We want a survey drone of our own to sell to land surveyors, quarries and mapping firms, about 40 a year. It has to take off and land vertically on a farm track or mown grass, then fly its lines on a wing. Crews want at least 75 minutes in the air at about 22 m/s, and it must be safe at up to 30 m/s and in 3 g pull-ups. It carries two cameras that our customers already own, 1 kg together. The mapping camera looks straight down: its body is 70 × 60 × 34 mm, the 46 mm lens reaches 26 mm below the flange, and it mounts on M3 holes at 82 × 44 mm. The stabilised camera is a 100 mm ball and hangs from M3 threads on a 40 mm square.

Keep the span under 3.5 m and the weight under 18 kg ready to fly. It travels in a van, so nothing in the load may be over 1.5 m long, and two people should have it together in a quarter of an hour with hand tools. It will sit in the sun and dust, and it will land at 1 m/s. People will pull on plugs and joints with up to 100 N. The crews' chargers are for 44.4 V packs. Anyone standing at the aircraft must be able to make all the motors dead, whatever the autopilot is doing.

It's a middle-priced professional tool: reliability first, but cost does count. We have milling, turning, sheet metal, welding, woodwork, thermoforming, plastic and metal printing, painting and an electronics bench. Our regular suppliers do castings, mouldings, extrusions, rubber, springs, gears, carbon tube and circuit boards. Nobody here lays up composites, and I don't want to start.

The designer's answer:

**What the aircraft has to carry**

I size the wing's structure at the 18 kg ceiling. At 3 g it lifts 18 × 9.81 × 3 = 530 N. In hover it needs 177 N, with enough in hand for gusts. Touchdown is at 1 m/s.

There are three ways to combine hover and wing. A tail-sitter is simplest, but it hovers with its wing broadside: 0.62 m² in a 10 m/s wind catches about 45 N, a quarter of the weight. Tilting the front rotors would save the cruise drive, about 0.5 kg, but adds pivots and actuators that carry full thrust and must work in every transition. I take four fixed lift rotors and a separate pusher, so nothing tilts. The price is dead rotors in cruise.

**Rotors, booms and wing in one plan view**

Hover power rises as the discs shrink. 18-inch propellers would need about 22% more than 22-inch ones, so I use 22-inch (559 mm). With the axes 710 mm apart fore and aft, 151 mm is left between tips.

The rear discs then reach forward to y = 85, while the wing's trailing edge is at 168. Above the booms they would blow down on the wing, so all four motors hang below. The lowest blade tip still runs about 175 mm above the ground.

Each motor gives 78 N, 312 N in all: 1.8 times the weight at 18 kg. Hover at 18 kg takes 44 N a rotor, or 2.2 × 44/78 = 1.24 N m against 1.55 N m rated. Full thrust takes 2.2 N m against a 2.5 N m peak, for seconds. They drive directly, without gears.

In cruise the blades must lie along the booms. With 28 poles a controller knows the angle only to within steps of 360/14 = 25.7°, so I buy motors with a Hall switch and an index magnet for each blade.

The booms stand 990 mm apart, clear of the 406 mm pusher disc. They also carry the tail. A single tail boom would run through that disc. An inverted V closes the frame between the two booms and needs only two servos.

**The wing: bending outside, twisting inside**

The span is 3.1 m and the area 0.62 m². With a lift coefficient of 1.35 the wing stalls near 17 m/s at 15.7 kg, so 22 m/s leaves a fair margin.

Each outer panel has 0.167 m² and carries 142 N, centred 410 mm from its joint: 58 N m. The joiner is an 18 × 2 mm 6061-T6 tube with a section modulus of 363 mm³, so it sees 160 MPa. At the wing bolts the moment is about 165 N m. The 24/20 mm carbon main spar alone (683 mm³) takes that at 240 MPa.

The centre wing has a second job. One rotor pulling alone twists it with 78 N × 365 mm = 28 N m. Its chord is constant, so it can be wrapped in 0.5 mm 5052 aluminium, cut flat and rolled, over foam. Printed boom ribs pass the twist into this box. The outer panels taper along a curved leading edge, which rolled sheet can't follow. They get 0.8 mm vacuum-formed ASA, which also stands up to sun. The tail is built the same way with 0.65 mm skins. Carbon tube is bought, so no lay-up is needed. Glass tape behind the leading edges would bring it back, so strips of 0.5 mm sheet join the skins there, bonded into beds in the foam: aluminium in the centre wing, formed ASA in the outer panels and the tail. The outer skins' own 0.8 mm sheet is too thick for this: with its glue it takes up 0.95 mm, and inside the skin the nose at the tip has a radius of only about 0.8 mm.

The arms are 25/23 mm carbon tube. At the front end of the sleeve the front arm sees 78 N × 300 mm / 412 mm³ = 57 MPa. Dowels set the rotors' 5° outboard lean, so a boom can't be refitted at another angle. The lean helps yaw control.

**A pod built round its openings**

The batteries, two cameras and wing plugs all want large openings, so the shell can't be the structure. A plywood ladder frame with formers, floor and two keels takes the loads, and a 1.25 mm formed ASA belly and hatches close it. The wing saddle, nose, tail cone and fairings are sintered PA12. At 40 a year moulds wouldn't pay back, and printing lets ribs, bosses and insert seats come in one piece. Highly loaded small parts, such as motor mounts and tail couplings, are milled or turned in 7075.

A 100 N pull on a battery plug acts 63 mm above the underside of the frame. It bends two 26 mm strips of 6 mm plywood to 20 MPa on average, and the nearer one to 30.5 MPa, as each plug sits 21 mm off centre.

The ball camera hangs on four gel dampers of 3 N/mm. With about 0.78 kg on them it bounces at 20 Hz, well below the rotors' 65 Hz in hover.

**Legs**

Two sprung blades of 5 mm 7075-T6 and a carbon tail strut make a tripod. The blades are bent cold at 45 mm inside radius, which strains the outer fibre 5/95 = 5.3%, against about 8% elongation. I estimate 42 N/mm at the foot. At 15.7 kg about 7.2 kg lands on each, which makes 71 + √(71² + 42,000 × 7.2) = 625 N, and 625 × 121.6 / 162.5 = 468 MPa across the outer bolt holes, against a yield of about 500 MPa.

**Control surfaces**

At 30 m/s an aileron of 376 × 42 mm catches about 8.7 N. Taken at half chord, that is 0.18 N m at the hinge. Arm and horn are both 14 mm, so the servo sees the same, against 0.35 N m rated.

**Power, wires and stopping**

Two 11 Ah packs give 977 Wh at 44.4 V. With a lift-to-drag ratio of 12 and 55% drive efficiency, cruise takes about 540 W including electronics. 75 minutes use 680 Wh and three minutes of hover another 110 Wh.

The lift controllers sit in the centre wing on aluminium hatches that shed their heat into the airflow. Supply and motor leads lie loose in foam ducts and can be drawn out. Flight electronics are fed from both packs ahead of the main fuses, so a shorted drive doesn't take the autopilot with it.

The arming switch is under the nose, between front discs about 430 mm apart. It grounds all five throttle lines through diodes, independently of the autopilot.

**Building and taking apart**

The boom hangers go onto the centre wing before its core and top skin, because the skin covers their upper screws. Those joints are bonded too. Afterwards four screws release a whole boom. The pod frame is bonded into the belly, then fitted out, and the centre wing goes on with four M5 bolts.

For transport the pod and centre wing stay together. Each outer panel slides off after one M4 screw, and the tail comes away as one piece after two hand-turned ring nuts.

**Check against the brief**

- Span under 3.5 m: met, 3.1 m.
- Mass under 18 kg: met on paper. I plan for 15 kg, but the tally is nearer 15.7 kg.
- Load under 1.5 m: met only with the blades tied along the booms. The pod with centre wing is then 1.35 m long over the airspeed probe; with blades turned outward it is 1.54 m wide.
- 75 minutes at 22 m/s: to be tested. The sum leaves about 19% of the energy.
- 3 g and 30 m/s: at 18 kg the joiner's 160 MPa stands against a yield of about 240 MPa. The spar's 240 MPa isn't covered until its order fixes the tube's compressive strength. Flutter of wing, tail and control surfaces must be worked out before anyone flies at 30 m/s. The bonded joints are to be tested.
- 1 m/s landing: not shown. The margin is about 6% at 15.7 kg, on an estimated stiffness, and at 18 kg the blade would reach yield. The blades must become stronger at the outer bolt holes, and then be drop-tested.
- 100 N pulls: the plug panel's 30.5 MPa is fine only in birch plywood with upright face grain, which bears about 50 MPa; across the grain it bears about 29. The drawing must say so. The other plugs and the field joints are to be tested.
- Cameras and 44.4 V packs: met. The M3 holes lie at 82 × 44 mm and on a 40 mm square, the 46 mm lens has a 50 mm opening, and the packs are 12S.
- Stop at the aircraft: not met. The switch stops all five motors, but with the rotors turning a hand has to reach in between the front discs. It must move to the top of the tail, behind all five discs, and stop the motors by breaking a circuit with a lead through each boom, so that one loose tail plug neither disables the stop nor cuts the motors in flight. How two more wires pass each tail coupling, whose 12 mm bore already holds a three-pin plug, is to be worked out. Safe access is to be tested, and so is the stop with either plug loose.
- Quarter-hour assembly, sun and dust: to be tested.
- Cost: not costed. Parts and hours must be priced before release.

Known weak spots: the pusher's blade clears the ground by only 33 mm, so the autopilot must be set to stop it before each landing and start it only once the drone hovers. The main feet are 319 mm apart, which is narrow for this span on a slope. If it tips, turning rotors hit the ground, so the legs must spread wider, by an amount to be worked out together with their stress. Four rotors give no cover for a failed lift motor. The autopilot must therefore be set to cap hover and transition at 20 m, and people must keep off the ground below both. A plain fall from there takes √(2 × 20/9.81) = 2.0 s, and at 17 m/s with 10 m/s of tail wind it covers 55 m. The wing can stretch that, so the distance to clear has still to be worked out, for a rotor lost at each speed of the transition.

Open points, not yet in the model that follows:

- The moved switch, the wider and stronger legs, the main spar's compressive strength, the plug panel's birch plywood and its grain, the flutter sums, the autopilot's settings, the distance to clear and the pricing hold up its release.

design.py (build123d, millimetres) builds the pieces and their assembly, and ends with product, the parts list, where each made piece names the folder of its shop programs. Its other words: bodies: what moves as one, the first standing still; joins: how the copies of a body hold; joints: a tree, each at 0 in the pose drawn; loops: pins that close a linkage; order: each copy with the way it comes from, and how far; show: about six seconds of the product at work; yearly: how many are made in a year; spec: the ratings, loads, sizes and flows of such a product; drives: what moves each axis; tools: tool points with their payload; balances: it walks, flies, swims or balances; harnesses: wires and cables with their ends, holds and runs, cut to length. Part 1 of 4:

FILE: design.py
"""Fixed-wing VTOL survey drone of 3.1 m span: pod, three-piece wing, twin booms, four lift rotors, pusher and inverted-V tail.

x runs to the port tip, y aft, z up. Handed pieces are drawn for the port side and mirrored.
"""

import math
from bisect import bisect
from functools import cache
from types import SimpleNamespace as Sizes

from build123d import *


# ---------------------------------------------------------------- sizes

# Rated loads: 3 g at 30 m/s, 78 N of thrust at each lift motor, a touchdown at 1 m/s, 100 N of a hand on the plugs
BOND = 0.15  # glue line
SEAM = 0.3  # gap round hatches
TRIM = 0.1  # formed shells are trimmed this much short of what they butt against
RIB, DECK, MAIN_FRAME = 3, 4, 6
INSERT_M3, INSERT_M4 = (4, 6), (5, 6)  # hole and length of heat-set inserts
DOWEL = Sizes(d=3, length=6, press=2.98, hole=3.1)  # ISO 2338; they clock the booms, the motor mounts and the wing joiners

# Pod, about its centre line. Rows: y, half width, depth, height, fullness below, fullness above.
POD_Z = 236
POD = (
    (-524, 7, 7, 7, 2, 2), (-515, 27, 27, 21, 2, 2), (-490, 50, 47, 36, 2.1, 2.1), (-440, 70, 61, 51, 2.3, 2.3),
    (-350, 85, 69, 66, 2.5, 2.4), (-250, 92, 71, 79, 2.6, 2.3), (-145, 94, 71, 89, 2.6, 2.3), (0, 92, 68, 87, 2.6, 2.5),
    (100, 85, 62, 79, 2.5, 2.5), (215, 70, 52, 66, 2.4, 2.4), (340, 52, 40, 50, 2.2, 2.2), (450, 38, 33, 37, 2, 2),
    (520, 32, 31, 32, 2, 2), (590, 29, 29, 29, 2, 2))
NOSE_Y, WIDEST_Y, CONE_END_Y = POD[0][0], POD[6][0], POD[-1][0]
CANOPY_Y, SADDLE_Y, HATCH_Y, CONE_Y = -470, -86, 205, 400  # where each top piece begins
POD_WALL = 1.25
LIP, LIP_WALL = 14, 1.6  # ledges under the hatches
POD_INSIDE = POD_WALL + BOND
HATCH_HOLE = 4  # for M3, with room to set the seams
SLIP = 0.25  # each side of a printed tongue
HATCH_SCREW_Y = (CANOPY_Y + 7, SADDLE_Y - 7, HATCH_Y + 7, CONE_Y - 7)
THUMB_SCREW = Sizes(length=10, head=12, high=2.5, grooves=34)  # the canopy comes off without a tool
LID = Sizes(half=44, front=-74, rear=160, corner=22, ledge=4, screws=(-66, 152))  # over the wing's plugs
PITOT = Sizes(d=4, ahead=180, ports=16, head=50, stem=6, collar=12, base=8, seat=15, within=22, nipple=2.5, pitch=5)
SWITCH_Y, SWITCH_D, SWITCH_PITCH, SWITCH_SEAT = -490, 8, 0.75, 6  # under the nose, ahead of the hubs of all five propellers

# Frame in the pod
FLOOR_Z = -48  # top of the floor
FORMER_Y, FORMER_THICK = (-303, -91, -27, 108, 222), (RIB, MAIN_FRAME, MAIN_FRAME, RIB, RIB)
FORMER_TAB, FORMER_RIM, CROSS_BAR = (10, 20, 20, 10, 10), 14, 16
PANEL_FACE = FORMER_Y[1] - MAIN_FRAME / 2  # the batteries' rear stop
FLOOR_EDGE = ((63.5, FORMER_Y[0] + RIB / 2), (63.5, PANEL_FACE), (54, PANEL_FACE), (54, 30), (44, 112))  # half width at y
BATTERY_BAY, WING_BAY = (65, -301, PANEL_FACE), (55, PANEL_FACE - 5, 62)  # openings in the sill: half width, from, to
DOUBLER = Sizes(inner=56, front=-115, rear=140)  # under each rail of the sill, from ahead of the legs to behind the wing's rear pillars
KEEL = Sizes(x=21, tabs=(245, 310, 365), tab=16, window=(245, 290, -26, -10))  # two girders from the last former into the tail cone
FORK = Sizes(root=CONE_Y - LIP - 1, end=466, half=(41, 32), depth=(27, 19), notch=15, throat=415)  # what sill and keels put into the cone
CONE_BULKHEAD_Y, CONE_BULKHEAD = (402, 464), 4
PILLAR_X, PILLAR_Y, PILLAR_D, PILLAR_H = 62, (-40, 125), 12, 39
PILLAR_THREAD, PILLAR_DRILL = 13, 4.2
PANEL_TOP, PANEL_HALF = 68, 44
SOCKET_X, SOCKET_Z, SOCKET_HOLES = 21, 57, 31  # XT90E panel sockets
BATTERY = Sizes(width=63, length=195, height=90, y=-202, x=32, pad=2, straps=(-245, -160), strap=20, webbing=1.2)
TIE_X, TIE_Y = 76, (-290, -190, -80, 30)  # bridges for cable ties on both rails
POWER_BOARD = Sizes(width=104, length=84, y=-45, holes=(92, 76), stand=20)
WIRE_PADS = Sizes(y=-34, pitch=14, hole=4.4)  # for the battery sockets' wires
SERVICE_BOARD = Sizes(width=100, length=124, y=126, holes=(90, 112), stand=10)
BOARD, BOARD_HOLE, STANDOFF_FLATS = 1.6, 3.2, 5.5
CAMERA = Sizes(width=70, length=60, height=34, y=30, lens=46, reach=26, holes=(82, 44), stand=10)
PAD = (36, 26, 2)  # adhesive foam under the avionics
AUTOPILOT, RADIO, AIRSPEED = (44, 54, 18), (64, 42, 16), (26, 36, 10)
RADIO_FINS = Sizes(count=9, pitch=4.5, thick=1.2, length=60, height=7)
RADIO_FAN = Sizes(room=30, d=28, hub=12, blades=7)
AUTOPILOT_AT, RADIO_AT, AIRSPEED_AT, GNSS_AT = (0, 255), (4, 341), (-60, -340), (8, -425)
GNSS_D, GNSS_H = 50, 20
DECK_HOLE = (-36, 204, 16)  # way down for the pusher's signal lead: x, y, diameter
AERIAL = Sizes(y=265, d=8, length=95, base=10, thread=6, pitch=0.75, stud=8, hole=(-38, 275, 12))  # upright under the belly, clear of metal

# Gimbal
GIMBAL_Y, GIMBAL_Z, BALL_D, BALL_W = -352, -103, 100, 64
GIMBAL_NECK_D, GIMBAL_BASE_D, GIMBAL_PAN_Z = 84, 70, -44
GIMBAL_HOLES, LENS_D = 40, 40
BUFFER, BUFFER_GRID, GIMBAL_PLATE = 15, (72, 68), 2  # gel mounts: the gimbal bounces at 20 Hz, the rotors turn at 65
GIMBAL_SWAY = 5
GIMBAL_TOP = DECK / 2 + BUFFER

# Legs
LEG = Sizes(y=-55, thick=5, top=48, tip=32, inner=14, bend_x=43.5, radius=45, angle=63, length=162.5, hole=4.5)
LEG_SLOT = Sizes(x=71.5, width=14)  # where each leg passes through the belly
LEG_BOLTS = [(x, y) for x in (22, 38) for y in (-14, 14)]
GEAR_BEAM, BEAM_EAR = (104, LEG.top, 6), (26, 42)  # its ears reach into the two main formers
FOOT_D, FOOT_H, FOOT_CUP, SOLE = 22, 10, 2, 3  # rubber bumpers, each in a shallow cup
TAIL_LEG_Y, TAIL_LEG, TAIL_LEG_TOP = 488, (16, 14), -10
LEG_WEB, LEG_DECK = 2.5, 40  # thickness of the webs round the tail leg's socket, length of the upper one

# Wing: a flat-bottomed section, about its underside
WING_Z, CHORD, TRAILING_Y = 280, 240, 168
INCIDENCE, CROWN, FLAT_FROM = 2, 0.235, 0.22  # the chord's slope, the fullness of the top, where the flat begins
SKIN = 0.8
INNER_SKIN = 0.5
EDGE_BREAK = 0.2  # on the trailing edges of these skins, where hands carry the wing
NOSE_STRIP, STRIP_WIDTH, STRIP_BED = 0.5, 25, 0.05  # sheet that laps both skins behind each leading edge; its bed in the foam is this much larger
CORE_CORNER, CORE_SHORT, GROOVE_END = 5, 8, 4  # the cores are rigid polystyrene foam (XPS), bonded all over
TRAILING_STRIP = 20
ROOT_X, BREAK_X, END_PLATE, SPIGOT = 120, 600, 16, 10
ROOT_FILLET = ((40, 290, 196), (80, 262, 182), (100, 246, 172), (ROOT_X, CHORD, TRAILING_Y))  # x, chord, trailing edge
ROOT_WALL, ROOT_WEB_Y, TIE_LUG = 2.5, (-38, 46, 126), 14
DIHEDRAL, SPAR_DIHEDRAL, TRAILING_SWEEP = 4.5, 4, 6.5
PLANFORM = ((0, CHORD), (300, 205), (600, 163), (780, 132), (920, 98))  # chord along the outer panel
TIP = ((920, 98, 0), (935, 88, 3), (946, 68, 9), (952, 40, 19))  # station, chord, trailing edge drawn in
ROOT_PLATE, PANEL_END = 8, PLANFORM[-1][0]
SPAR, SPAR_Z, SPAR_END = (24, 20), 14.5, 594  # carbon tubes: outside, inside
REAR_SPAR, REAR_SPAR_Y, REAR_SPAR_Z = (10, 8), 100, 9
JOINER = Sizes(d=18, wall=2, inboard=150, outboard=220, radius=100, pin_at=7, pin=26)
COLLAR = Sizes(d=19.9, bore=18.2, length=25, lead=0.4)  # two on each joiner; they slide in the main spar's bore with 0.1 of play
OUTER_SPAR, OUTER_SPAR_SPAN = (14, 10), (110, 540)
TIP_SPAR, TIP_SPAR_SPAN = (10, 8), (470, 810)
REAR_PIN, REAR_PIN_SPAN = 8, (-50, 17)  # bonded in a jig that copies the centre wing's end
TUBE_PLAY = 0.1  # ground carbon tubes are this much under size
TONGUE = Sizes(y=42, width=16, low=8, high=13, length=18, screw=-9)  # locks the outer panel
LOCK_SEAT, LOCK_INSERT = 3, 23  # heights of the lock screw's head and of its insert
POWER_DUCT_Y, SIGNAL_DUCT_Y, SERVO_DUCT_Y, DUCT_Z = (31, 61), 84, 70, 10
POWER_DUCT, SIGNAL_DUCT, SERVO_DUCT, DUCT_TOP, ESC_BAY = 22, 12, 14, 16, 170  # plugs pass through all of them
RIB_WEB, NOSE_LIP = 4, 12

# Booms, about their axes
BOOM_X, BOOM_Z, BOOM = 495, 260, (25, 23)
ROTOR_Y, CANT = (-345, 365), 5
SLEEVE = Sizes(d=28, front=-45, rear=137, grip=58, window=(20, 74), window_width=16)
HANGER = Sizes(y=(-24, 116), length=14, half=22.5, screw_x=18.5, top=21, ear=5, ring=2, grip=7, hole=4.3, spot=8)
MOUNT = Sizes(half=21, screw_x=17.5, clamp=(40, 64), screw_y=(45, 59), nose=20, plate=4, rail=9, arch=16, arch_half=12,
              pocket=14.5, corner=5, runout=6, ear=4, ring=2, hole=3.4, spot=6, centre=12)
CRADLE = Sizes(drop=17, half=40, port=(-86, -66), port_width=11)  # the rear motor's mount, under the unbroken arm
HANGER_SEAT, RIB_HALF = BOOM_Z + HANGER.top - WING_Z, HANGER.half + 2
LINER = Sizes(d=22.9, bore=20, length=35, lead=0.4)  # bonded into the ends of the arms
CLAMP_GAP, CAP_FILLET = 0.5, 5.5
NACELLE_SEAT, FAIRING_WALL = 12, 1.3
FRONT_NACELLE = ((-60, 5, 3, 3, 2, 2), (-51, 20, 9, 9, 2, 2), (-30, 35, 13, 14, 2.3, 2.3), (0, 40, 16, 17, 2.6, 2.5),
                 (35, 34, 17, 19, 2.6, 2.5), (64, 26, 17, 19, 2.6, 2.5), (95, 14.5, 14.5, 14.5, 2, 2))
REAR_NACELLE = ((-110, 14.5, 14.5, 14.5, 2, 2), (-64, 26, 26, 19, 2.6, 2.5), (-35, 35, 30, 20, 2.6, 2.5), (0, 40, 30, 20, 2.6, 2.5),
                (35, 35, 29, 20, 2.6, 2.5), (64, 26, 23, 19, 2.6, 2.5), (100, 14.5, 14.5, 14.5, 2, 2))
PYLON = ((-165, 14.5, 14.5, 14.5, 2, 2), (-120, 18, 16, 20, 2.1, 2.2), (-74, 24, 18, 28, 2.5, 3), (-35, 26.5, 19, 34, 3, 4),
         (125, 26.5, 19, 34, 3, 4), (170, 21, 17, 21, 2.4, 2.6), (210, 14.5, 14.5, 14.5, 2, 2))

# Tail coupling: a spigot in a socket, drawn home by a knurled ring nut, M22 x 1, whose skirt squeezes an O-ring 20% and so stays put
COUPLING_Y, COUPLING_THREAD, COUPLING_PITCH = 483, 22, 1
SOCKET = Sizes(thread=9, relief=3, relief_d=20, land=3, collar=2, bore=16, fit=38, point=1.2)
SOCKET_HEAD = SOCKET.thread + SOCKET.relief + SOCKET.land + SOCKET.collar
SOCKET_LENGTH = SOCKET_HEAD + LINER.length
PLUG = Sizes(d=15.95, length=36, flange_d=20.4, flange=3, bonded_d=15.85, bore=12)
RING_NUT = Sizes(d=27, skirt=5, thread=9, lip=3, lip_bore=18.4, relief_d=22.4)
TAIL_BOOM = (18, 16)

# Tail panels: x runs down the panel to the boom's axis, y aft from the leading edge there
TAIL_Y, TAIL_SLOPE, TAIL_SWEEP = 755, 35, 11
TAIL_CHORD, TAIL_THICK, TAIL_NOSE, TAIL_KNEE, TAIL_SKIN = 140, 15.2, 28, 82, 0.65
TAIL_TOP, TAIL_ROOT, TAIL_PLUG = -530, -26, 12
TAIL_SPAR, TAIL_SPAR_Y, TAIL_BOOM_END = (10, 8), 20, 48
TAIL_DUCT_Y = 62
APEX_RADIUS = 50
APEX_LOCK = Sizes(x=-8, seat=-5, insert=6.5, low=-3, high=0, half=6, length=14)
APEX_PIN_Y, APEX_PIN, APEX_TONGUE_Y = 24, (8, 50), 58

# Control surfaces, about the inner ends of their hinge lines
SURFACE_LENGTH, SURFACE_WALL, SURFACE_GAP, COVE = 376, 0.9, 0.6, 4.5
AILERON = Sizes(start=380, chord=42, nose=6, edge=SKIN, edge_z=SKIN - 6, horn=40, reach=46, floor=SKIN - 6, rise=22, fall=28,
                block=((-8, -5.05), (24, -5.05), (24, -0.6), (-8, 5.9)), web=(-5.05, 7.2, 6.1))
RUDDERVATOR = Sizes(start=-462, chord=38, nose=5.2, edge=TAIL_SKIN, edge_z=0, horn=SURFACE_LENGTH / 2, reach=54, floor=TAIL_SKIN - TAIL_THICK / 2,
                    rise=28, fall=20, block=((-8, -5.45), (24, -1.55), (24, 1.55), (-8, 5.45)), web=(-5.5, 5.5, 5.5))
SURFACE_SPAR, SURFACE_SPAR_Y, SURFACE_BAY, SURFACE_END = (6, 4), 7, 6, 24
HINGE_BLOCK, HINGE_PIN, PIN_SEAT, WEB_Y = 16, (2, 16), 7, -8  # m6 pins, pressed into reamed blind holes
BUSH = Sizes(bore=2.03, d=3.5, length=3, lead=0.15)
PIN_WINDOW = Sizes(start=4.5, end=21.5, half=2.5, roof=1.1, keeper=11)  # in the underside: each pin goes in and comes out here
ARM, ARM_THICK, LINK_BALL, LINK_LENGTH, ROD_SHORT = 14, 2.5, 5, 16, 8
SERVO = Sizes(thick=10, x=(-33, -3), y=(-8, 22), lugs=((-35.5, -3), (-0.5, 18)), lead_y=10, headroom=0.5)
SERVO_HATCH = Sizes(size=(62, 40), screws=(53, 28), window=(46, 34), ledge=2, centre=(-17, 7))
ESC_HATCH = Sizes(size=(110, 66), screws=(100, 56), window=(88, 60), ledge=3, centre=(310, 46))
HATCH_SHEET, FRAME_RIB, FRAME_HEIGHT = 1, 3, 6.5
LIFT_ESC, ESC_SCREWS = (58, 26, 12), 44
THROTTLE_AT, SUPPLY_AT = (-LIFT_ESC[0] / 2, 7, 7.5), (-LIFT_ESC[0] / 2, -2, 6)  # a lift controller's socket and its leads
PHASES_AT, PARKING_AT = (LIFT_ESC[0] / 2, -3, 6), (LIFT_ESC[0] / 2, 8.5, 6)  # at its other end: the bullet plugs, the Hall switch's socket

LIFT_MOTOR = Sizes(d=69, height=39, base=52, stator=62, stack=18, slots=24, poles=28, can=1.5, shaft=10, bearing=19)
PUSH_MOTOR = Sizes(d=50, height=60, base=46, stator=41, stack=30, slots=12, poles=14, can=2, shaft=8, bearing=16)
MOTOR_PCD, MOTOR_HOLE, MOTOR_FOOT, PROP_SCREWS, PROP_SEAT = 30, 4.3, 5, 20, 30  # four M4 on PCD 30; two M3 for the propeller
HALL = Sizes(gap=1, depth=4, top=10.5, socket=7.5)  # beside a lift motor's bell, whose rim has an index magnet in line with each blade
LEAD_HALF, LEAD_END = 7, LIFT_MOTOR.d / 2 + HALL.gap + HALL.depth  # the sleeve for that motor's wires
LIFT_PROP = Sizes(d=559, pitch=188, chord=48, hub=8, bore=LIFT_MOTOR.shaft)  # 22 x 7.4 inch
PUSH_PROP = Sizes(d=406, pitch=254, chord=33, hub=8, bore=PUSH_MOTOR.shaft)  # 16 x 10 inch
BLADE = ((0.04, 0.42), (0.16, 0.7), (0.3, 1), (0.45, 0.98), (0.65, 0.8), (0.85, 0.55), (1, 0.24))  # share of radius, of chord
PROP_PLATE = 2
ROTOR_ANGLES, PUSHER_ANGLE = (-35, 48, 42, -42), 5
FIREWALL = Sizes(y=540, d=53.6, length=12, screw=7.5, web=4, room=43, centre=12, vent=9, vent_r=16, seat_r=29.3)
PUSH_ESC = Sizes(size=(34, 76, 41), y=340, screws=64, tie=286)  # its fins stand in the air under the belly


# ---------------------------------------------------------------- helpers

X, Y, Z = Vector(1, 0, 0), Vector(0, 1, 0), Vector(0, 0, 1)
CUT, KEEP = Mode.SUBTRACT, Mode.INTERSECT
ON_FLOOR = (Align.CENTER, Align.CENTER, Align.MIN)
FAR = 400


def sin(angle):
    return math.sin(math.radians(angle))


def cos(angle):
    return math.cos(math.radians(angle))


def tan(angle):
    return math.tan(math.radians(angle))


def block(x0, x1, y0, y1, z0, z1, mode=Mode.ADD):
    with Locations((x0, y0, z0)):
        Box(x1 - x0, y1 - y0, z1 - z0, align=Align.MIN, mode=mode)


def boss(at, way, d, length, mode=Mode.ADD):
    with Locations(Plane(at, z_dir=way)):
        Cylinder(d / 2, length, align=ON_FLOOR, mode=mode)


def bore(at, way, d, depth, lead=0):
    """A flat-bottomed hole, with a lead-in chamfer at its mouth."""
    boss(at, way, d, depth, CUT)
    if lead:
        with Locations(Plane(at, z_dir=way)):
            Cone(d / 2 + lead, d / 2 - lead, 2 * lead, align=ON_FLOOR, mode=CUT)


def patch(x0, x1, y0, y1, radius=0, mode=Mode.ADD):
    with Locations(((x0 + x1) / 2, (y0 + y1) / 2)):
        if radius:
            RectangleRounded(x1 - x0, y1 - y0, radius, mode=mode)
        else:
            Rectangle(x1 - x0, y1 - y0, mode=mode)


def holes(points, d):
    with Locations(*points):
        Circle(d / 2, mode=CUT)


def grid(size, x=0, y=0):
    return [(x + i * size[0] / 2, y + j * size[1] / 2) for i in (1, -1) for j in (-1, 1)]


def circle_of(radius, start=45):
    return [(radius * cos(start + a), radius * sin(start + a)) for a in range(0, 360, 90)]


def facing(at, way):
    return Location(Plane(at, z_dir=way))


def handed(piece):
    with BuildPart() as other:
        add(piece)
        mirror(about=Plane.YZ, mode=Mode.REPLACE)
    return other.part


@cache
def blend(rows, at):
    """The row at a station, on smooth curves through the rows that never overshoot them."""
    k = min(max(bisect([r[0] for r in rows], at) - 1, 0), len(rows) - 2)
    rates = [[(v - u) / (b[0] - a[0]) for u, v in zip(a, b)] for a, b in zip(rows, rows[1:])]
    slopes = [rates[0], *([2 * p * q / (p + q) if p * q > 0 else 0 for p, q in zip(a, b)] for a, b in zip(rates, rates[1:])), rates[-1]]
    h = rows[k + 1][0] - rows[k][0]
    t = (at - rows[k][0]) / h
    return [(1 + 2 * t) * (1 - t) ** 2 * a + t * (1 - t) ** 2 * h * p + t * t * (3 - 2 * t) * b + t * t * (t - 1) * h * q
            for a, b, p, q in zip(rows[k], rows[k + 1], slopes[k], slopes[k + 1])]


# ---------------------------------------------------------------- streamlined bodies

def hull_point(rows, y, angle, inset=0):
    """A point of the section at y, inset from the surface; the angle runs from +x over the top."""
    def surface(station):
        _, half, depth, height, below, above = blend(rows, station)
        high, n = (height, above) if sin(angle) > 0 else (depth, below)
        r = (abs(cos(angle)) ** n + abs(sin(angle)) ** n) ** (-1 / n)
        u, v = r * cos(angle), r * sin(angle)
        out = Vector(math.copysign(abs(u) ** (n - 1), u) / half, 0, math.copysign(abs(v) ** (n - 1), v) / high)
        return Vector(half * u, y, high * v), out.normalized()

    point, out = surface(y)
    slope = (surface(y + 0.1)[0] - point).dot(out) / 0.1
    return point - out * inset * math.hypot(1, slope)


def hoop(rows, y, inset=0):
    points = [hull_point(rows, y, a, inset) for a in range(-85, 275, 15)]
    return Wire([Edge.make_spline(points, periodic=True, parameters=list(range(len(points) + 1)))])


def arch(y, side, inset):
    """The upper (1) or lower (-1) half of the pod's section."""
    points = [hull_point(POD, y, side * a, inset) for a in range(0, 181, 10)]
    return Edge.make_spline(points, parameters=list(range(len(points))))


def stations(start, end, step):
    count = max(round((end - start) / step), 2)
    return [start + (end - start) * k / count for k in range(count + 1)]


@cache
def hull(rows, start, end, inset=0, step=15, blunt=False):
    """A body between two stations; a blunt one has its sections crowded toward its nose."""
    places = stations(start, end, step)
    if blunt:
        places = [start + (end - start) * ((y - start) / (end - start)) ** 1.5 for y in places]
    return Solid.make_loft([hoop(rows, y, inset) for y in places])


def trim_rim(side, parting=Plane.XY):
    split(bisect_by=parting.offset(side * TRIM), keep=Keep.TOP if side > 0 else Keep.BOTTOM)


def pod_shell(start, end, side):
    def section(y):
        outer, inner = arch(y, side, 0), arch(y, side, POD_WALL)
        return Wire([outer, Edge.make_line(outer @ 1, inner @ 1), inner, Edge.make_line(inner @ 0, outer @ 0)])

    with BuildPart(mode=Mode.PRIVATE) as shell:
        add(Solid.make_loft([section(y) for y in stations(start, end, 16)]))
        trim_rim(side)
    return shell.part


def crown(y, side=1):
    """The plane that touches the pod's back (1) or keel (-1) at y."""
    here = hull_point(POD, y, 90 * side)
    return Plane(here, x_dir=X, z_dir=X.cross(hull_point(POD, y + 0.1, 90 * side) - here) * side)


def insert_seat(y):
    """A boss under the pod's back, for the insert that takes a hatch screw."""
    top = crown(y)
    boss(top.offset(-POD_INSIDE - 0.8).origin, -top.z_dir, 9, INSERT_M3[1] + 1)
    bore(top.offset(1).origin, -top.z_dir, INSERT_M3[0], 12)


# ---------------------------------------------------------------- aerofoils

def wing_edges(x, chord, trailing, side, inset, short=0):
    """The upper (1) or lower (-1) line of the wing's section from nose to tail, inset from the outside, ending short of the trailing edge."""
    core = chord - 2 * SKIN
    depth = min(core, CHORD + (core - CHORD) / 2)  # the root fillet grows less in depth than in chord

    def inside(u):
        rise = tan(INCIDENCE) * (1 - u)
        bulge = CROWN * math.sqrt(u) * (1 - u) * (1 + u / 10) if side > 0 else -rise * math.sqrt(1 - max(1 - u / FLAT_FROM, 0) ** 3)
        return Vector(x, trailing - SKIN - (1 - u) * core, SKIN + (rise + bulge) * depth)

    def point(u):
        out = X.cross(inside(u + 1e-6) - inside(u)).normalized() * side if u else Vector(0, -cos(INCIDENCE), sin(INCIDENCE))
        return inside(u) + out * (SKIN - inset)

    end = 1 - short / core
    last, count = (end, 14) if side > 0 else (FLAT_FROM, 10)
    curve = Edge.make_spline([point(last * (k / count) ** 2) for k in range(count + 1)], parameters=list(range(count + 1)))
    return [curve] if side > 0 else [curve, Edge.make_line(curve @ 1, point(end))]


def wing_section(x, chord=CHORD, trailing=TRAILING_Y, inset=0, short=0):
    upper, lower = (wing_edges(x, chord, trailing, side, inset, short) for side in (1, -1))
    return Wire([*upper, Edge.make_line(upper[-1] @ 1, lower[-1] @ 1), *lower])


def wing_core(x, chord=CHORD, trailing=TRAILING_Y):
    """The section of what is bonded between the skins of an outer panel."""
    return wing_section(x, chord, trailing, SKIN + BOND, CORE_SHORT)


def centre_core(x):
    """The same for the centre wing, ahead of its trailing strip."""
    return wing_section(x, inset=INNER_SKIN + BOND, short=TRAILING_STRIP)


def band(outer, inner):
    """The section between two lines that run side by side."""
    return Wire([*outer, Edge.make_line(outer[-1] @ 1, inner[-1] @ 1), *inner, Edge.make_line(inner[0] @ 0, outer[0] @ 0)])


def nose_strip_section(x, chord, trailing, skin, grow=0):
    """The strip that joins the skins behind the leading edge, or its bed, grown all round."""
    def line(inset):
        upper, lower = (wing_edges(x, chord, trailing, side, inset)[0] for side in (1, -1))
        return [edge.trim(0, (STRIP_WIDTH / 2 + grow) / edge.length) for edge in (upper, lower)]

    outer, inner = line(skin + BOND - grow), line(skin + BOND + NOSE_STRIP + grow)
    return Wire([*outer, *inner, *(Edge.make_line(a @ 1, b @ 1) for a, b in zip(outer, inner))])


def skin_section(x, chord, trailing, side):
    outer, inner = (wing_edges(x, chord, trailing, side, inset) for inset in (0, SKIN))
    end = inner[-1] @ 1
    rim = [outer[-1] @ 1, end + Vector(0, SKIN, side * SKIN), end + Y * SKIN, end]
    return Wire([*outer, *(Edge.make_line(a, b) for a, b in zip(rim, rim[1:])), *inner, Edge.make_line(inner[0] @ 0, outer[0] @ 0)])


def chord_plane(sweep=0):
    """Where the top and the bottom skin meet."""
    return Plane((0, TRAILING_Y - SKIN, SKIN), z_dir=(tan(sweep) * tan(INCIDENCE), tan(INCIDENCE), 1))


def panel(s):
    """Station, chord and trailing edge on the outer panel."""
    return s, blend(PLANFORM, s)[1], TRAILING_Y - s * tan(TRAILING_SWEEP)


def flat(section):
    """A section across x, laid into the sketch plane."""
    return Plane.YZ.offset(section.vertices()[0].X).to_local_coords(Face(section))


def wing_windows(*spans):
    """Lightening windows of a printed rib, between chordwise limits."""
    with BuildSketch() as windows:
        for front, rear in spans:
            patch(front, rear, 0, CHORD)
        add(flat(wing_section(0, inset=2.6, short=22)), mode=KEEP)
    return windows.sketch


def spar_holes(x, length):
    bore((x, 0, SPAR_Z), X, SPAR[0] + 0.2, length, 0.5)
    bore((x, REAR_SPAR_Y, REAR_SPAR_Z), X, REAR_SPAR[0] + 0.2, length, 0.5)


def tail_section(inset=0, short=0, front=None):
    """The slab-sided section of the tail; front cuts its nose off."""
    half, end = TAIL_THICK / 2 - inset, TAIL_CHORD - short
    edge = TAIL_SKIN - inset + short * (TAIL_THICK / 2 - TAIL_SKIN) / (TAIL_CHORD - TAIL_KNEE)
    side = [(TAIL_NOSE, half), (TAIL_KNEE, half), (end, edge)]
    with BuildSketch() as section:
        Polygon(*[(u, -v) for u, v in side], *side[::-1], align=None)
        fillet(section.vertices().group_by(Axis.X)[1], 60)
        nose = Edge.make_ellipse(TAIL_NOSE - inset, half, Plane((TAIL_NOSE, 0, 0)), 90, 270)
        add(Face(Wire([nose, Edge.make_line(nose @ 1, nose @ 0)])))
        if front:
            patch(0, front, -TAIL_THICK, TAIL_THICK, mode=CUT)
    return section.sketch


TAIL_WAY = Vector(cos(TAIL_SWEEP), -sin(TAIL_SWEEP), 0)


def tail_point(x, y=0):
    return Vector(x, y / cos(TAIL_SWEEP) - x * tan(TAIL_SWEEP), 0)


def tail_prism(section, start, end, mode=Mode.ADD):
    extrude(Plane(tail_point(start), x_dir=Y, z_dir=X) * section, (end - start) / cos(TAIL_SWEEP), dir=TAIL_WAY, mode=mode)


def tail_core(under=0):
    return tail_section(TAIL_SKIN + BOND + under, CORE_SHORT)


def tail_strip_section(grow=0):
    """The strip behind the tail's leading edge, or its bed, grown all round."""
    with BuildSketch() as section:
        add(tail_core(-grow))
        add(tail_core(NOSE_STRIP + grow), mode=CUT)
        patch(STRIP_WIDTH / 2 - 1 + grow, FAR, -TAIL_THICK, TAIL_THICK, mode=CUT)
    return section.sketch


# Hinge lines, servo shafts and hatches in their panels
AILERON.hinge = Pos(AILERON.start, panel(AILERON.start)[2] - AILERON.chord / cos(TRAILING_SWEEP), AILERON.nose) * Rot(0, 0, -TRAILING_SWEEP)
RUDDERVATOR.hinge = Pos(tail_point(RUDDERVATOR.start, TAIL_CHORD * cos(TAIL_SWEEP) - RUDDERVATOR.chord)) * Rot(0, 0, -TAIL_SWEEP)
AILERON.hand, RUDDERVATOR.hand = 1, -1  # each servo's lead points toward its boom


def servo_hatch_place(surface):
    x, y = SERVO_HATCH.centre
    return surface.hinge * Pos(surface.horn + surface.hand * x, y - surface.reach, surface.floor)


def surface_cutout(surface):
    with BuildSketch() as cutout:
        patch(-SURFACE_GAP, SURFACE_LENGTH + SURFACE_GAP, -COVE, surface.chord + 8, 1.6)
    return surface.hinge * cutout.sketch


def hatch_cutout(hatch, place):
    with BuildSketch() as cutout:
        RectangleRounded(hatch.size[0] + 2 * SEAM, hatch.size[1] + 2 * SEAM, 4 + SEAM)
    return place * cutout.sketch


def rout(openings):
    extrude(openings, FAR, dir=Z, both=True, mode=CUT)


def pockets(outlines, top):
    """Pockets in the underside of a core."""
    for outline in outlines:
        extrude(outline.moved(Pos(0, 0, top - outline.center().Z)), FAR, dir=-Z, mode=CUT)


def grooves(tubes):
    """Beds in the underside of a core, for tubes given as (start, end, diameter)."""
    for start, end, d in tubes:
        way = end - start
        across = Plane(start, x_dir=Z.cross(way), z_dir=(way.X, way.Y, 0))
        with BuildPart(mode=Mode.PRIVATE) as groove:
            with BuildSketch(across):
                with Locations((0, -SPAR[0] / 2)):
                    SlotCenterToCenter(SPAR[0], d + 0.2, rotation=90)
            extrude(amount=way.length, dir=way)
            fillet(groove.edges().filter_by(across), GROOVE_END)
        add(groove.part, mode=CUT)


def servo_pockets(surface, mouth):
    """The servo's bay in a core, and the duct that leads to it from a point."""
    place = servo_hatch_place(surface)
    lead = (surface.hinge * Pos(surface.horn + surface.hand * SERVO.x[0], SERVO.lead_y - surface.reach)).position
    way = Vector(lead.X - mouth.X, lead.Y - mouth.Y)
    with BuildSketch() as bay:
        RectangleRounded(SERVO_HATCH.size[0] + 14, SERVO_HATCH.size[1] + 10, CORE_CORNER)
    with BuildSketch() as duct:
        patch(0, way.length, -SERVO_DUCT / 2, SERVO_DUCT / 2, CORE_CORNER)
    return [place * bay.sketch, Plane(mouth, x_dir=way) * duct.sketch], place.position.Z + SERVO.thick + SERVO.headroom


def core_cutout(surface):
    """What a core leaves free for the rear web, the hinge blocks and the control surface."""
    beyond = SURFACE_GAP + HINGE_BLOCK + CORE_CORNER
    with BuildSketch() as cutout:
        patch(-beyond, SURFACE_LENGTH + beyond, WEB_Y - RIB - BOND, 2 * surface.chord, CORE_CORNER)
    return surface.hinge * cutout.sketch


def plate(outline, thick):
    """A flat piece, about its middle plane."""
    with BuildPart() as piece:
        extrude(outline, thick / 2, both=True)
    return piece.part


# ---------------------------------------------------------------- pod

def belly_openings():
    with BuildSketch() as openings:
        with Locations((0, GIMBAL_Y)):
            Circle(GIMBAL_NECK_D / 2 + GIMBAL_SWAY)
        with Locations((0, CAMERA.y)):
            Circle(CAMERA.lens / 2 + 2)
        with Locations((0, PUSH_ESC.y)):
            RectangleRounded(PUSH_ESC.size[0] + 3, PUSH_ESC.size[1] + 3, 4)
        with Locations(*[(s * LEG_SLOT.x, LEG.y) for s in (1, -1)]):
            RectangleRounded(LEG_SLOT.width, LEG.top + 4, 3.5)
    return openings.sketch


AERIAL_FACE = crown(AERIAL.y, -1)


def make_belly():
    with BuildPart() as belly:
        add(pod_shell(CANOPY_Y + TRIM, CONE_Y - TRIM, -1))
        rout(belly_openings())
        bore(AERIAL_FACE.offset(2).origin, -AERIAL_FACE.z_dir, AERIAL.thread + 0.5, 6)
    return belly.part


def screw_holes(places):
    for top in map(crown, places):
        bore(top.offset(2).origin, -top.z_dir, HATCH_HOLE, 6)


def pod_hatch(start, end, screws):
    with BuildPart() as hatch:
        add(pod_shell(start + SEAM, end - SEAM, 1))
        screw_holes(screws)
    return hatch.part


def make_canopy():
    return pod_hatch(CANOPY_Y, SADDLE_Y, HATCH_SCREW_Y[:2])


def make_rear_hatch():
    return pod_hatch(HATCH_Y, CONE_Y, HATCH_SCREW_Y[2:])


SWITCH_FACE = crown(SWITCH_Y, -1).offset(0.5)


def make_nose_cone():
    with BuildPart() as cone:
        add(hull(POD, NOSE_Y, CANOPY_Y, 0, 5, True))
        add(hull(POD, CANOPY_Y - 3, CANOPY_Y + LIP, POD_INSIDE, 6))
        add(hull(POD, NOSE_Y + 12, CANOPY_Y + LIP + 1, POD_INSIDE + LIP_WALL, 8), mode=CUT)
        insert_seat(HATCH_SCREW_Y[0])
        bore((0, NOSE_Y, 0), Y, PITOT.base + 0.3, 20, 0.4)
        boss(SWITCH_FACE.origin, -SWITCH_FACE.z_dir, SWITCH_D + 6, SWITCH_SEAT)
        bore(SWITCH_FACE.origin, -SWITCH_FACE.z_dir, SWITCH_D + 0.3, SWITCH_SEAT + 2)
    return cone.part


def fork_size(sizes, y):
    """The half width or the depth of the frame's fork at y."""
    return sizes[0] + (sizes[1] - sizes[0]) * (y - FORK.root) / (FORK.end - FORK.root)


def cone_webs():
    """Two bulkheads that are bonded over the frame's fork, and the webs that lead the tail leg's loads to them."""
    with BuildPart(mode=Mode.PRIVATE) as webs:
        for y in CONE_BULKHEAD_Y:
            half, depth = (fork_size(sizes, y - CONE_BULKHEAD / 2) + BOND for sizes in (FORK.half, FORK.depth))
            with BuildSketch(Plane.XZ.offset(-y)):
                Circle(FAR)
                patch(-half, half, -DECK / 2 - BOND, DECK / 2 + BOND, mode=CUT)
                for x in (KEEL.x, -KEEL.x):
                    patch(x - DECK / 2 - BOND, x + DECK / 2 + BOND, -depth, 0, mode=CUT)
                patch(-FORK.notch, FORK.notch, -depth if y < FORK.throat else TAIL_LEG_TOP + LEG_WEB, 25, 5, CUT)  # for the motor's wires
            extrude(amount=CONE_BULKHEAD / 2, both=True)
        block(-FAR, FAR, FORK.end + BOND, TAIL_LEG_Y + LEG_DECK / 2, TAIL_LEG_TOP, TAIL_LEG_TOP + LEG_WEB)
        block(-FAR, FAR, TAIL_LEG_Y - LEG_WEB / 2, TAIL_LEG_Y + LEG_WEB / 2, -FAR, TAIL_LEG_TOP)
        block(-LEG_WEB, LEG_WEB, CONE_BULKHEAD_Y[1], TAIL_LEG_Y, -FAR, TAIL_LEG_TOP + LEG_WEB)
        add(hull(POD, CONE_Y, CONE_END_Y, 0.6), mode=KEEP)
    return webs.part


def make_tail_cone():
    """Carries the tail leg and the firewall, and cowls the pusher's motor."""
    seat = FIREWALL.y - FIREWALL.length
    with BuildPart() as cone:
        add(hull(POD, CONE_Y, CONE_END_Y))
        add(hull(POD, CONE_Y - LIP, CONE_Y + 3, POD_INSIDE))
        add(hull(POD, CONE_Y - LIP - 1, CONE_Y + 8, POD_INSIDE + LIP_WALL), mode=CUT)
        add(hull(POD, CONE_Y + 5, seat - 3, LIP_WALL), mode=CUT)
        bore((0, CONE_END_Y, 0), -Y, FIREWALL.d + 0.4, CONE_END_Y - seat, 0.5)
        bore((0, seat, 0), -Y, FIREWALL.d - 5, 5)
        for x, z in circle_of(1):
            way = Vector(x, 0, z)
            middle = Y * (FIREWALL.y - FIREWALL.screw)
            bore(middle, way, 3.4, 40)
            bore(middle + way * FIREWALL.seat_r, way, 6.4, 10)
        for angle in (0, 60, 120):  # cooling slots round the motor
            with BuildSketch(Plane.XY.rotated((0, angle, 0))):
                patch(-4, 4, FIREWALL.y + 8, CONE_END_Y - 10, 3.9)
            extrude(amount=40, both=True, mode=CUT)
        add(cone_webs())
        boss((0, TAIL_LEG_Y, TAIL_LEG_TOP + 2), -Z, TAIL_LEG[0] + 6, 36)
        bore((0, TAIL_LEG_Y, TAIL_LEG_TOP - 34), Z, TAIL_LEG[0] + 0.2, 34, 0.5)
        insert_seat(HATCH_SCREW_Y[3])
    return cone.part


def lid_zone(grow):
    with BuildPart(mode=Mode.PRIVATE) as zone:
        with BuildSketch(Plane.XY.offset(30)):
            patch(-LID.half - grow, LID.half + grow, LID.front - grow, LID.rear + grow, LID.corner + grow)
        extrude(amount=100)
    return zone.part


def make_wing_lid():
    with BuildPart() as lid:
        add(hull(POD, SADDLE_Y, HATCH_Y))
        add(lid_zone(0), mode=KEEP)
        add(hull(POD, SADDLE_Y, HATCH_Y, POD_WALL), mode=CUT)
        screw_holes(LID.screws)
        for top in map(crown, LID.screws):  # spot faces
            bore(top.origin, top.z_dir, 7, 2)
    return lid.part


def saddle_room():
    """The hollow of the saddle's back, less the ledge that the lid lies on."""
    with BuildPart(mode=Mode.PRIVATE) as room:
        add(hull(POD, SADDLE_Y + 5, HATCH_Y - 5, LIP_WALL))
        add(lid_zone(3), mode=CUT)
    return room.part


def saddle_ribs():
    """Two ribs that take the spars' load to the four wing bolts."""
    foot = DECK / 2 + PILLAR_H
    with BuildPart(mode=Mode.PRIVATE) as ribs:
        for x in (PILLAR_X, -PILLAR_X):
            block(x - 2.5, x + 2.5, PILLAR_Y[0], PILLAR_Y[1], foot, 100)
            for y in PILLAR_Y:
                boss((x, y, foot), Z, 15, 60)
            for y in POWER_DUCT_Y:  # lugs for the cable ties
                block(*sorted((x, x - math.copysign(TIE_LUG, x))), y - 3, y + 3, foot + 2, foot + 5)
        with BuildSketch(Plane.YZ):
            patch(16, 91, foot + 5, foot + 21, 5)
        extrude(amount=FAR, both=True, mode=CUT)
        add(hull(POD, SADDLE_Y, HATCH_Y, 0.6), mode=KEEP)
    return ribs.part


def root_room():
    """The hollow of a wing root, less the webs between its top and its bottom."""
    with BuildPart(mode=Mode.PRIVATE) as room:
        extrude(Face(wing_section(LID.half + 5, inset=ROOT_WALL, short=24)), ROOT_X, dir=X)
        for y in ROOT_WEB_Y:
            block(ROOT_FILLET[1][0] + 5, FAR, y - 1, y + 1, 0, CHORD, CUT)
    return room.part


def make_wing_saddle():
    """The pod's back with both wing roots blended into it."""
    wing = Pos(0, 0, WING_Z - POD_Z)
    root = wing * Solid.make_loft([wing_section(*row) for row in ROOT_FILLET])
    reach, foot = ROOT_X + SPIGOT, DECK / 2 + PILLAR_H
    with BuildPart() as saddle:
        add(hull(POD, SADDLE_Y, HATCH_Y))
        add([root, root.mirror(Plane.YZ)])
        extrude(wing * Face(centre_core(-reach)), 2 * reach, dir=X)
        add(hull(POD, SADDLE_Y - LIP, SADDLE_Y + 3, POD_INSIDE))
        add(hull(POD, HATCH_Y - 3, HATCH_Y + LIP, POD_INSIDE))
        add(lid_zone(SEAM) - hull(POD, SADDLE_Y, HATCH_Y, POD_WALL + 0.05), mode=CUT)
        add(saddle_room(), mode=CUT)
        add(hull(POD, SADDLE_Y - LIP - 1, HATCH_Y + LIP + 1, POD_INSIDE + LIP_WALL), mode=CUT)
        add([wing * room for room in (root_room(), root_room().mirror(Plane.YZ))], mode=CUT)
        with BuildSketch():
            patch(LID.ledge - LID.half, LID.half - LID.ledge, LID.front + LIP, LID.rear - LIP, LID.corner / 2)
        extrude(amount=FAR, mode=CUT)
        split(bisect_by=Plane.XY)
        with BuildSketch(Plane.XY.offset(-1)):
            add(sill_outline(POD_WALL - 0.1))
        extrude(amount=1 + DECK / 2 + SEAM, mode=CUT)
        add(saddle_ribs())
        for y, z, d in ((0, SPAR_Z, SPAR[0]), (REAR_SPAR_Y, REAR_SPAR_Z, REAR_SPAR[0])):
            boss((-reach, y, z + WING_Z - POD_Z), X, d + 3.4, 2 * reach)
        with Locations(wing):
            spar_holes(-reach, 2 * reach)
        for x, y in PILLARS:
            bore((x, y, foot), Z, 5.5, 10, 0.5)
            bore((x, y, foot + 7), Z, 10.6, 60)
        for y in (*HATCH_SCREW_Y[1:3], *LID.screws):
            insert_seat(y)
    return saddle.part


PILLARS = [(s * PILLAR_X, y) for s in (1, -1) for y in PILLAR_Y]
BUFFERS = grid(BUFFER_GRID, y=GIMBAL_Y)
POWER_POSTS, SERVICE_POSTS, CAMERA_POSTS = (grid(unit.holes, y=unit.y) for unit in (POWER_BOARD, SERVICE_BOARD, CAMERA))
BEAM_TAPS = [(s * x, y) for s in (1, -1) for x, y in LEG_BOLTS]
GEAR_BOLTS = [(x, LEG.y + y) for x, y in BEAM_TAPS]
PUSH_ESC_SCREWS = [(0, PUSH_ESC.y + s * PUSH_ESC.screws / 2) for s in (-1, 1)]
SOCKET_SCREWS = [(s * SOCKET_X + t * SOCKET_HOLES / 2, SOCKET_Z) for s in (1, -1) for t in (1, -1)]


def tab_x(number):
    return round(blend(POD, FORMER_Y[number])[1]) - 9 - FORMER_TAB[number] / 2


def mortise(x, y, length, thick=RIB):
    patch(x - length / 2 - BOND, x + length / 2 + BOND, y - thick / 2 - BOND, y + thick / 2 + BOND, mode=CUT)


def sill_outline(inset, start=SADDLE_Y - 2 * LIP, end=HATCH_Y + 2 * LIP):
    port, starboard = (Edge.make_spline([hull_point(POD, y, angle, inset) for y in stations(start, end, 20)]) for angle in (0, 180))
    return Face(Wire([port, Edge.make_line(port @ 1, starboard @ 1), starboard, Edge.make_line(starboard @ 0, port @ 0)]))


TIES = [(0, PUSH_ESC.tie), *((side * TIE_X, y) for side in (1, -1) for y in TIE_Y)]
TIE_HOLES = [(x + s * 4.5, y) for x, y in TIES for s in (1, -1)]


def sill_bays():
    for half, front, rear in (BATTERY_BAY, WING_BAY):
        patch(-half, half, front, rear, 3, CUT)


def make_sill():
    """The ladder frame at the pod's widest line, with a deck at each end, and a fork that reaches into the tail cone."""
    fork = list(zip(FORK.half, (FORK.root, FORK.end)))
    with BuildSketch() as sill:
        add(sill_outline(POD_INSIDE, CANOPY_Y + LIP + 1, FORK.root))
        Polygon(*fork, *[(-x, y) for x, y in fork[::-1]], align=None)
        patch(-FORK.notch, FORK.notch, FORK.throat, FORK.end + FAR, 10, CUT)
        sill_bays()
        patch(-34, 34, FORMER_Y[3] + 12, SERVICE_BOARD.y + 50, 10, CUT)
        holes([(0, GIMBAL_Y)], GIMBAL_BASE_D + 2 * GIMBAL_SWAY)
        for x, y, d in (DECK_HOLE, AERIAL.hole):
            holes([(x, y)], d)
        holes(PILLARS, 5.5)
        holes(BUFFERS, 4.5)
        holes(SERVICE_POSTS + PUSH_ESC_SCREWS, 3.4)
        holes(TIE_HOLES, 4)
        for side in (1, -1):
            for number in (0, 4):
                mortise(side * tab_x(number), FORMER_Y[number], FORMER_TAB[number])
            for y in KEEL.tabs:
                mortise(side * KEEL.x, y, DECK, KEEL.tab)
    return plate(sill.sketch, DECK)


def make_sill_doubler():
    """Spreads the pull of two wing pillars to the three formers under them."""
    with BuildSketch() as doubler:
        add(sill_outline(POD_INSIDE + TRIM, DOUBLER.front, DOUBLER.rear))
        patch(-FAR, DOUBLER.inner, -FAR, FAR, mode=CUT)
        sill_bays()
        holes(PILLARS, 5.5)
        holes(TIE_HOLES, 4)
        for number in (1, 2, 3):
            mortise(tab_x(number), FORMER_Y[number], FORMER_TAB[number], FORMER_THICK[number])
    return plate(doubler.sketch, DECK)


def make_keel():
    """Bonded to sill and belly, it carries the tail leg and the pusher."""
    flank = Plane.YZ.offset(KEEL.x + DECK / 2)
    with BuildPart(mode=Mode.PRIVATE) as belly:
        add(hull(POD, FORMER_Y[4] + RIB / 2, FORK.root, POD_INSIDE))
        split(bisect_by=flank)
    with BuildSketch() as keel:
        add(flank.to_local_coords(belly.faces().sort_by(Axis.X)[0]))
        Polygon((FORK.root, 0), (FORK.root, -FORK.depth[0]), (FORK.end, -FORK.depth[1]), (FORK.end, 0), align=None)
        patch(0, FORK.end, -DECK / 2, FAR, mode=CUT)
        patch(*KEEL.window, 6, CUT)
        with Locations(*[(y, 0) for y in KEEL.tabs]):
            Rectangle(KEEL.tab, DECK)
    return plate(keel.sketch, DECK)


def make_floor():
    with BuildSketch() as floor:
        Polygon(*FLOOR_EDGE, *[(-x, y) for x, y in FLOOR_EDGE[::-1]], align=None)
        patch(-25, 25, FORMER_Y[0] - RIB / 2, FLOOR_EDGE[0][1])
        patch(-35, 35, BATTERY.straps[0] + 15, BATTERY.straps[1] - 15, 8, CUT)
        holes([(0, CAMERA.y)], CAMERA.lens + 4)
        holes(POWER_POSTS + CAMERA_POSTS, 3.4)
        holes(GEAR_BOLTS, LEG.hole)
        for side in (1, -1):  # a notch for each leg's bend
            patch(*sorted((side * LEG.bend_x, side * FAR)), LEG.y - LEG.top / 2 - SEAM, LEG.y + LEG.top / 2 + SEAM, mode=CUT)
    return plate(floor.sketch, DECK)

def make_former(number):
    """A frame of the belly, tabbed into the sill or its doublers. The first two stop the batteries, and the second carries their sockets;
    the second and the third close round the floor and take the gear beam."""
    y, thick, half = FORMER_Y[number], FORMER_THICK[number], FLOOR_EDGE[2][0]
    narrow, top = y + math.copysign(thick / 2, y - WIDEST_Y), -DECK / 2 - DECK * (DOUBLER.front < y < DOUBLER.rear)
    rim, room = (Plane.XZ.offset(-narrow).to_local_coords(Face(hoop(POD, narrow, inset))) for inset in (POD_INSIDE, FORMER_RIM))
    with BuildSketch() as former:
        add(rim)
        patch(-FAR, FAR, top, FAR, mode=CUT)
        if number == 0:
            mortise(0, FLOOR_Z - DECK / 2, 50, DECK)
            patch(-50, 50, FLOOR_Z + 12, -FORMER_RIM, 8, CUT)
        elif number == 1:
            edge = [(half, top), (half, 2 * DECK), (PANEL_HALF, PANEL_TOP)]
            Polygon(*edge, *[(-x, z) for x, z in edge[::-1]], align=None)
            patch(-28, 28, FLOOR_Z + 2 * CROSS_BAR, SOCKET_Z - 20, 8, CUT)
            with Locations((SOCKET_X, SOCKET_Z), (-SOCKET_X, SOCKET_Z)):
                Rectangle(23, 12, mode=CUT)
            holes(SOCKET_SCREWS, 3.2)
        elif number == 2:
            patch(-half, half, FLOOR_Z + CROSS_BAR, FAR, 2, CUT)
        elif number == 3:
            patch(-FLOOR_EDGE[4][0] - 1, FLOOR_EDGE[4][0] + 1, FLOOR_Z - DECK, 0, mode=CUT)
        else:
            add(room & Face.make_rect(2 * (tab_x(number) - FORMER_TAB[number]), FAR), mode=CUT)
        if thick == MAIN_FRAME:
            mortise(0, FLOOR_Z - DECK / 2, 2 * half, DECK)
            for side in (1, -1):
                mortise(side * sum(BEAM_EAR) / 2, FLOOR_Z - DECK - GEAR_BEAM[2] / 2, BEAM_EAR[1] - BEAM_EAR[0], GEAR_BEAM[2])
        with Locations(*[(side * tab_x(number), top + DECK / 2) for side in (1, -1)]):
            Rectangle(FORMER_TAB[number], DECK)
    return plate(former.sketch, thick)


def make_wing_pillar():
    with BuildPart() as pillar:
        Cylinder(PILLAR_D / 2, PILLAR_H, align=ON_FLOOR)
        chamfer(pillar.edges().filter_by(GeomType.CIRCLE), 0.5)
        bore((0, 0, 0), Z, PILLAR_DRILL, PILLAR_H)
        bore((0, 0, 0), Z, 5, PILLAR_THREAD)
        bore((0, 0, PILLAR_H), -Z, 5, PILLAR_THREAD)
    return pillar.part


def make_gimbal_plate():
    with BuildSketch() as outline:
        RectangleRounded(BUFFER_GRID[0] + 16, BUFFER_GRID[1] + 16, 8)
        holes([(0, 0)], 36)
        holes(grid(BUFFER_GRID), 4.5)
        holes(grid((GIMBAL_HOLES, GIMBAL_HOLES)), 3.4)
    return plate(outline.sketch, GIMBAL_PLATE)


def make_firewall():
    """A cup; the motor stands on z = 0."""
    with BuildPart() as wall:
        boss((0, 0, 0), -Z, FIREWALL.d, FIREWALL.length)
        chamfer(wall.edges().filter_by(GeomType.CIRCLE), 0.5)
        bore((0, 0, -FIREWALL.web), -Z, FIREWALL.room, FIREWALL.length)
        Hole(FIREWALL.centre / 2)
        with Locations(*circle_of(MOTOR_PCD / 2)):
            Hole(MOTOR_HOLE / 2)
        with Locations(*circle_of(FIREWALL.vent_r, 0)):
            Hole(FIREWALL.vent / 2)
        for x, y in circle_of(FIREWALL.d / 2):
            bore((x, y, -FIREWALL.screw), (-x, -y, 0), 3, 7)
    return wall.part


def make_battery_pad():
    with BuildSketch() as pad:
        RectangleRounded(2 * BATTERY.width - 4, BATTERY.length - 4, 5)
    return plate(pad.sketch, BATTERY.pad)


def make_avionics_pad():
    with BuildSketch() as pad:
        RectangleRounded(PAD[0], PAD[1], 3)
    return plate(pad.sketch, PAD[2])


def circuit_board(sizes, wires=()):
    with BuildPart() as board:
        with BuildSketch():
            Rectangle(sizes.width, sizes.length)
            holes(grid(sizes.holes), BOARD_HOLE)
            if wires:
                holes(wires, WIRE_PADS.hole)
        extrude(amount=BOARD)
    return board.part


def make_power_board():
    return circuit_board(POWER_BOARD, [((k - 1.5) * WIRE_PADS.pitch, WIRE_PADS.y) for k in range(4)])


def make_service_board():
    return circuit_board(SERVICE_BOARD)


# ---------------------------------------------------------------- legs

LEG_WAY = Vector(cos(LEG.angle), 0, -sin(LEG.angle))
LEG_OUT = Vector(sin(LEG.angle), 0, cos(LEG.angle))
LEG_KNEE = Vector(LEG.bend_x, 0, -LEG.radius) + LEG_OUT * LEG.radius  # on the inner face, where the bend ends
LEG_TIP = LEG_KNEE + LEG_WAY * LEG.length + LEG_OUT * LEG.thick / 2
SHOE_SOLE = POD_Z + FLOOR_Z + LEG_TIP.Z - FOOT_H


def make_main_leg():
    """A bent spring blade; its tab lies on z = 0."""
    with BuildPart() as leg:
        with BuildSketch():
            patch(LEG.inner, LEG.bend_x, -LEG.top / 2, LEG.top / 2)
            holes(LEG_BOLTS, LEG.hole)
        extrude(amount=LEG.thick)
        revolve(leg.faces().sort_by(Axis.X)[-1], Axis((LEG.bend_x, 0, -LEG.radius), Y), LEG.angle)
        with BuildSketch(Plane(LEG_KNEE, x_dir=LEG_WAY, z_dir=LEG_OUT)):
            Polygon((0, -LEG.top / 2), (LEG.length, -LEG.tip / 2), (LEG.length, LEG.tip / 2), (0, LEG.top / 2), align=None)
        extrude(amount=LEG.thick)
    return leg.part


def make_gear_beam():
    with BuildSketch() as beam:
        RectangleRounded(GEAR_BEAM[0], GEAR_BEAM[1], 5)
        for side in (1, -1):
            patch(*sorted(side * x for x in BEAM_EAR), PANEL_FACE - LEG.y, FORMER_Y[2] + MAIN_FRAME / 2 - LEG.y, 1)
        holes(BEAM_TAPS, 4)
    return plate(beam.sketch, GEAR_BEAM[2])


def sole():
    """A shoe's sole on z = 0, with the cup for its rubber foot below."""
    boss((0, 0, -FOOT_CUP), Z, FOOT_D + 3.4, FOOT_CUP + SOLE)
    bore((0, 0, -FOOT_CUP), Z, FOOT_D + 0.4, FOOT_CUP)


def make_main_shoe():
    tip = Plane((0, 0, SHOE_SOLE), x_dir=Y, z_dir=-LEG_WAY)
    with BuildPart() as shoe:
        with BuildSketch(tip.offset(-10)):
            RectangleRounded(LEG.tip + 7, LEG.thick + 5, 3)
        extrude(amount=28)
        split(bisect_by=Plane.XY.offset(1))
        with BuildSketch():
            RectangleRounded(FOOT_D + 1, LEG.tip + 14, 9)
        extrude(amount=SOLE)
        sole()
        with BuildSketch(tip):
            Rectangle(LEG.tip + 2, LEG.thick + 2 * BOND)
        extrude(amount=20, mode=CUT)
    return shoe.part


def make_tail_shoe():
    with BuildPart() as shoe:
        Cylinder(TAIL_LEG[0] / 2 + 2.5, 20, align=ON_FLOOR)
        chamfer(shoe.edges().sort_by(Axis.Z)[-1], 0.8)
        sole()
        bore((0, 0, 20), -Z, TAIL_LEG[0] + 0.2, 20 - SOLE, 0.4)
    return shoe.part


# ---------------------------------------------------------------- centre wing

INNER_SPAN = BREAK_X - END_PLATE - ROOT_X - 2 * TRIM
INNER_MIDDLE = ROOT_X + TRIM + INNER_SPAN / 2
CORE_SPAN = BOOM_X - RIB_HALF - ROOT_X - SPIGOT - 2 * BOND  # the core sets the boom rib's place along the spars
CORE_MIDDLE = ROOT_X + SPIGOT + BOND + CORE_SPAN / 2
INNER_TUBES = [(Vector(-CORE_SPAN / 2 - 10, y, z), Vector(CORE_SPAN / 2 + 10, y, z), size[0])
               for y, z, size in ((0, SPAR_Z, SPAR), (REAR_SPAR_Y, REAR_SPAR_Z, REAR_SPAR))]


def inner_skin(start, side):
    extrude(Face(band(*(wing_edges(start, CHORD, TRAILING_Y, side, inset) for inset in (0, INNER_SKIN)))), INNER_SPAN, dir=X)
    trim_rim(side, chord_plane())
    fillet(faces().sort_by(Axis.Y)[-1].edges().filter_by(Axis.X), EDGE_BREAK)


def make_inner_top_skin():
    with BuildPart() as skin:
        inner_skin(-INNER_SPAN / 2, 1)
    return skin.part


def inner_openings():
    with BuildSketch() as openings:
        add(hatch_cutout(ESC_HATCH, Pos(*ESC_HATCH.centre)))
        with Locations(*[(BOOM_X, y) for y in HANGER.y]):
            RectangleRounded(2 * HANGER.half + 1.4, HANGER.length + 1.4, 1.6)
        patch(BOOM_X - 16, BOOM_X + 16, SLEEVE.window[0] - 2, SLEEVE.window[1] + 2, 7)  # the wires touch the rib only
    return openings.sketch


@cache
def make_port_inner_bottom_skin():
    with BuildPart() as skin:
        inner_skin(ROOT_X + TRIM, -1)
        rout(inner_openings())
    return skin.part


def make_starboard_inner_bottom_skin():
    return handed(make_port_inner_bottom_skin())
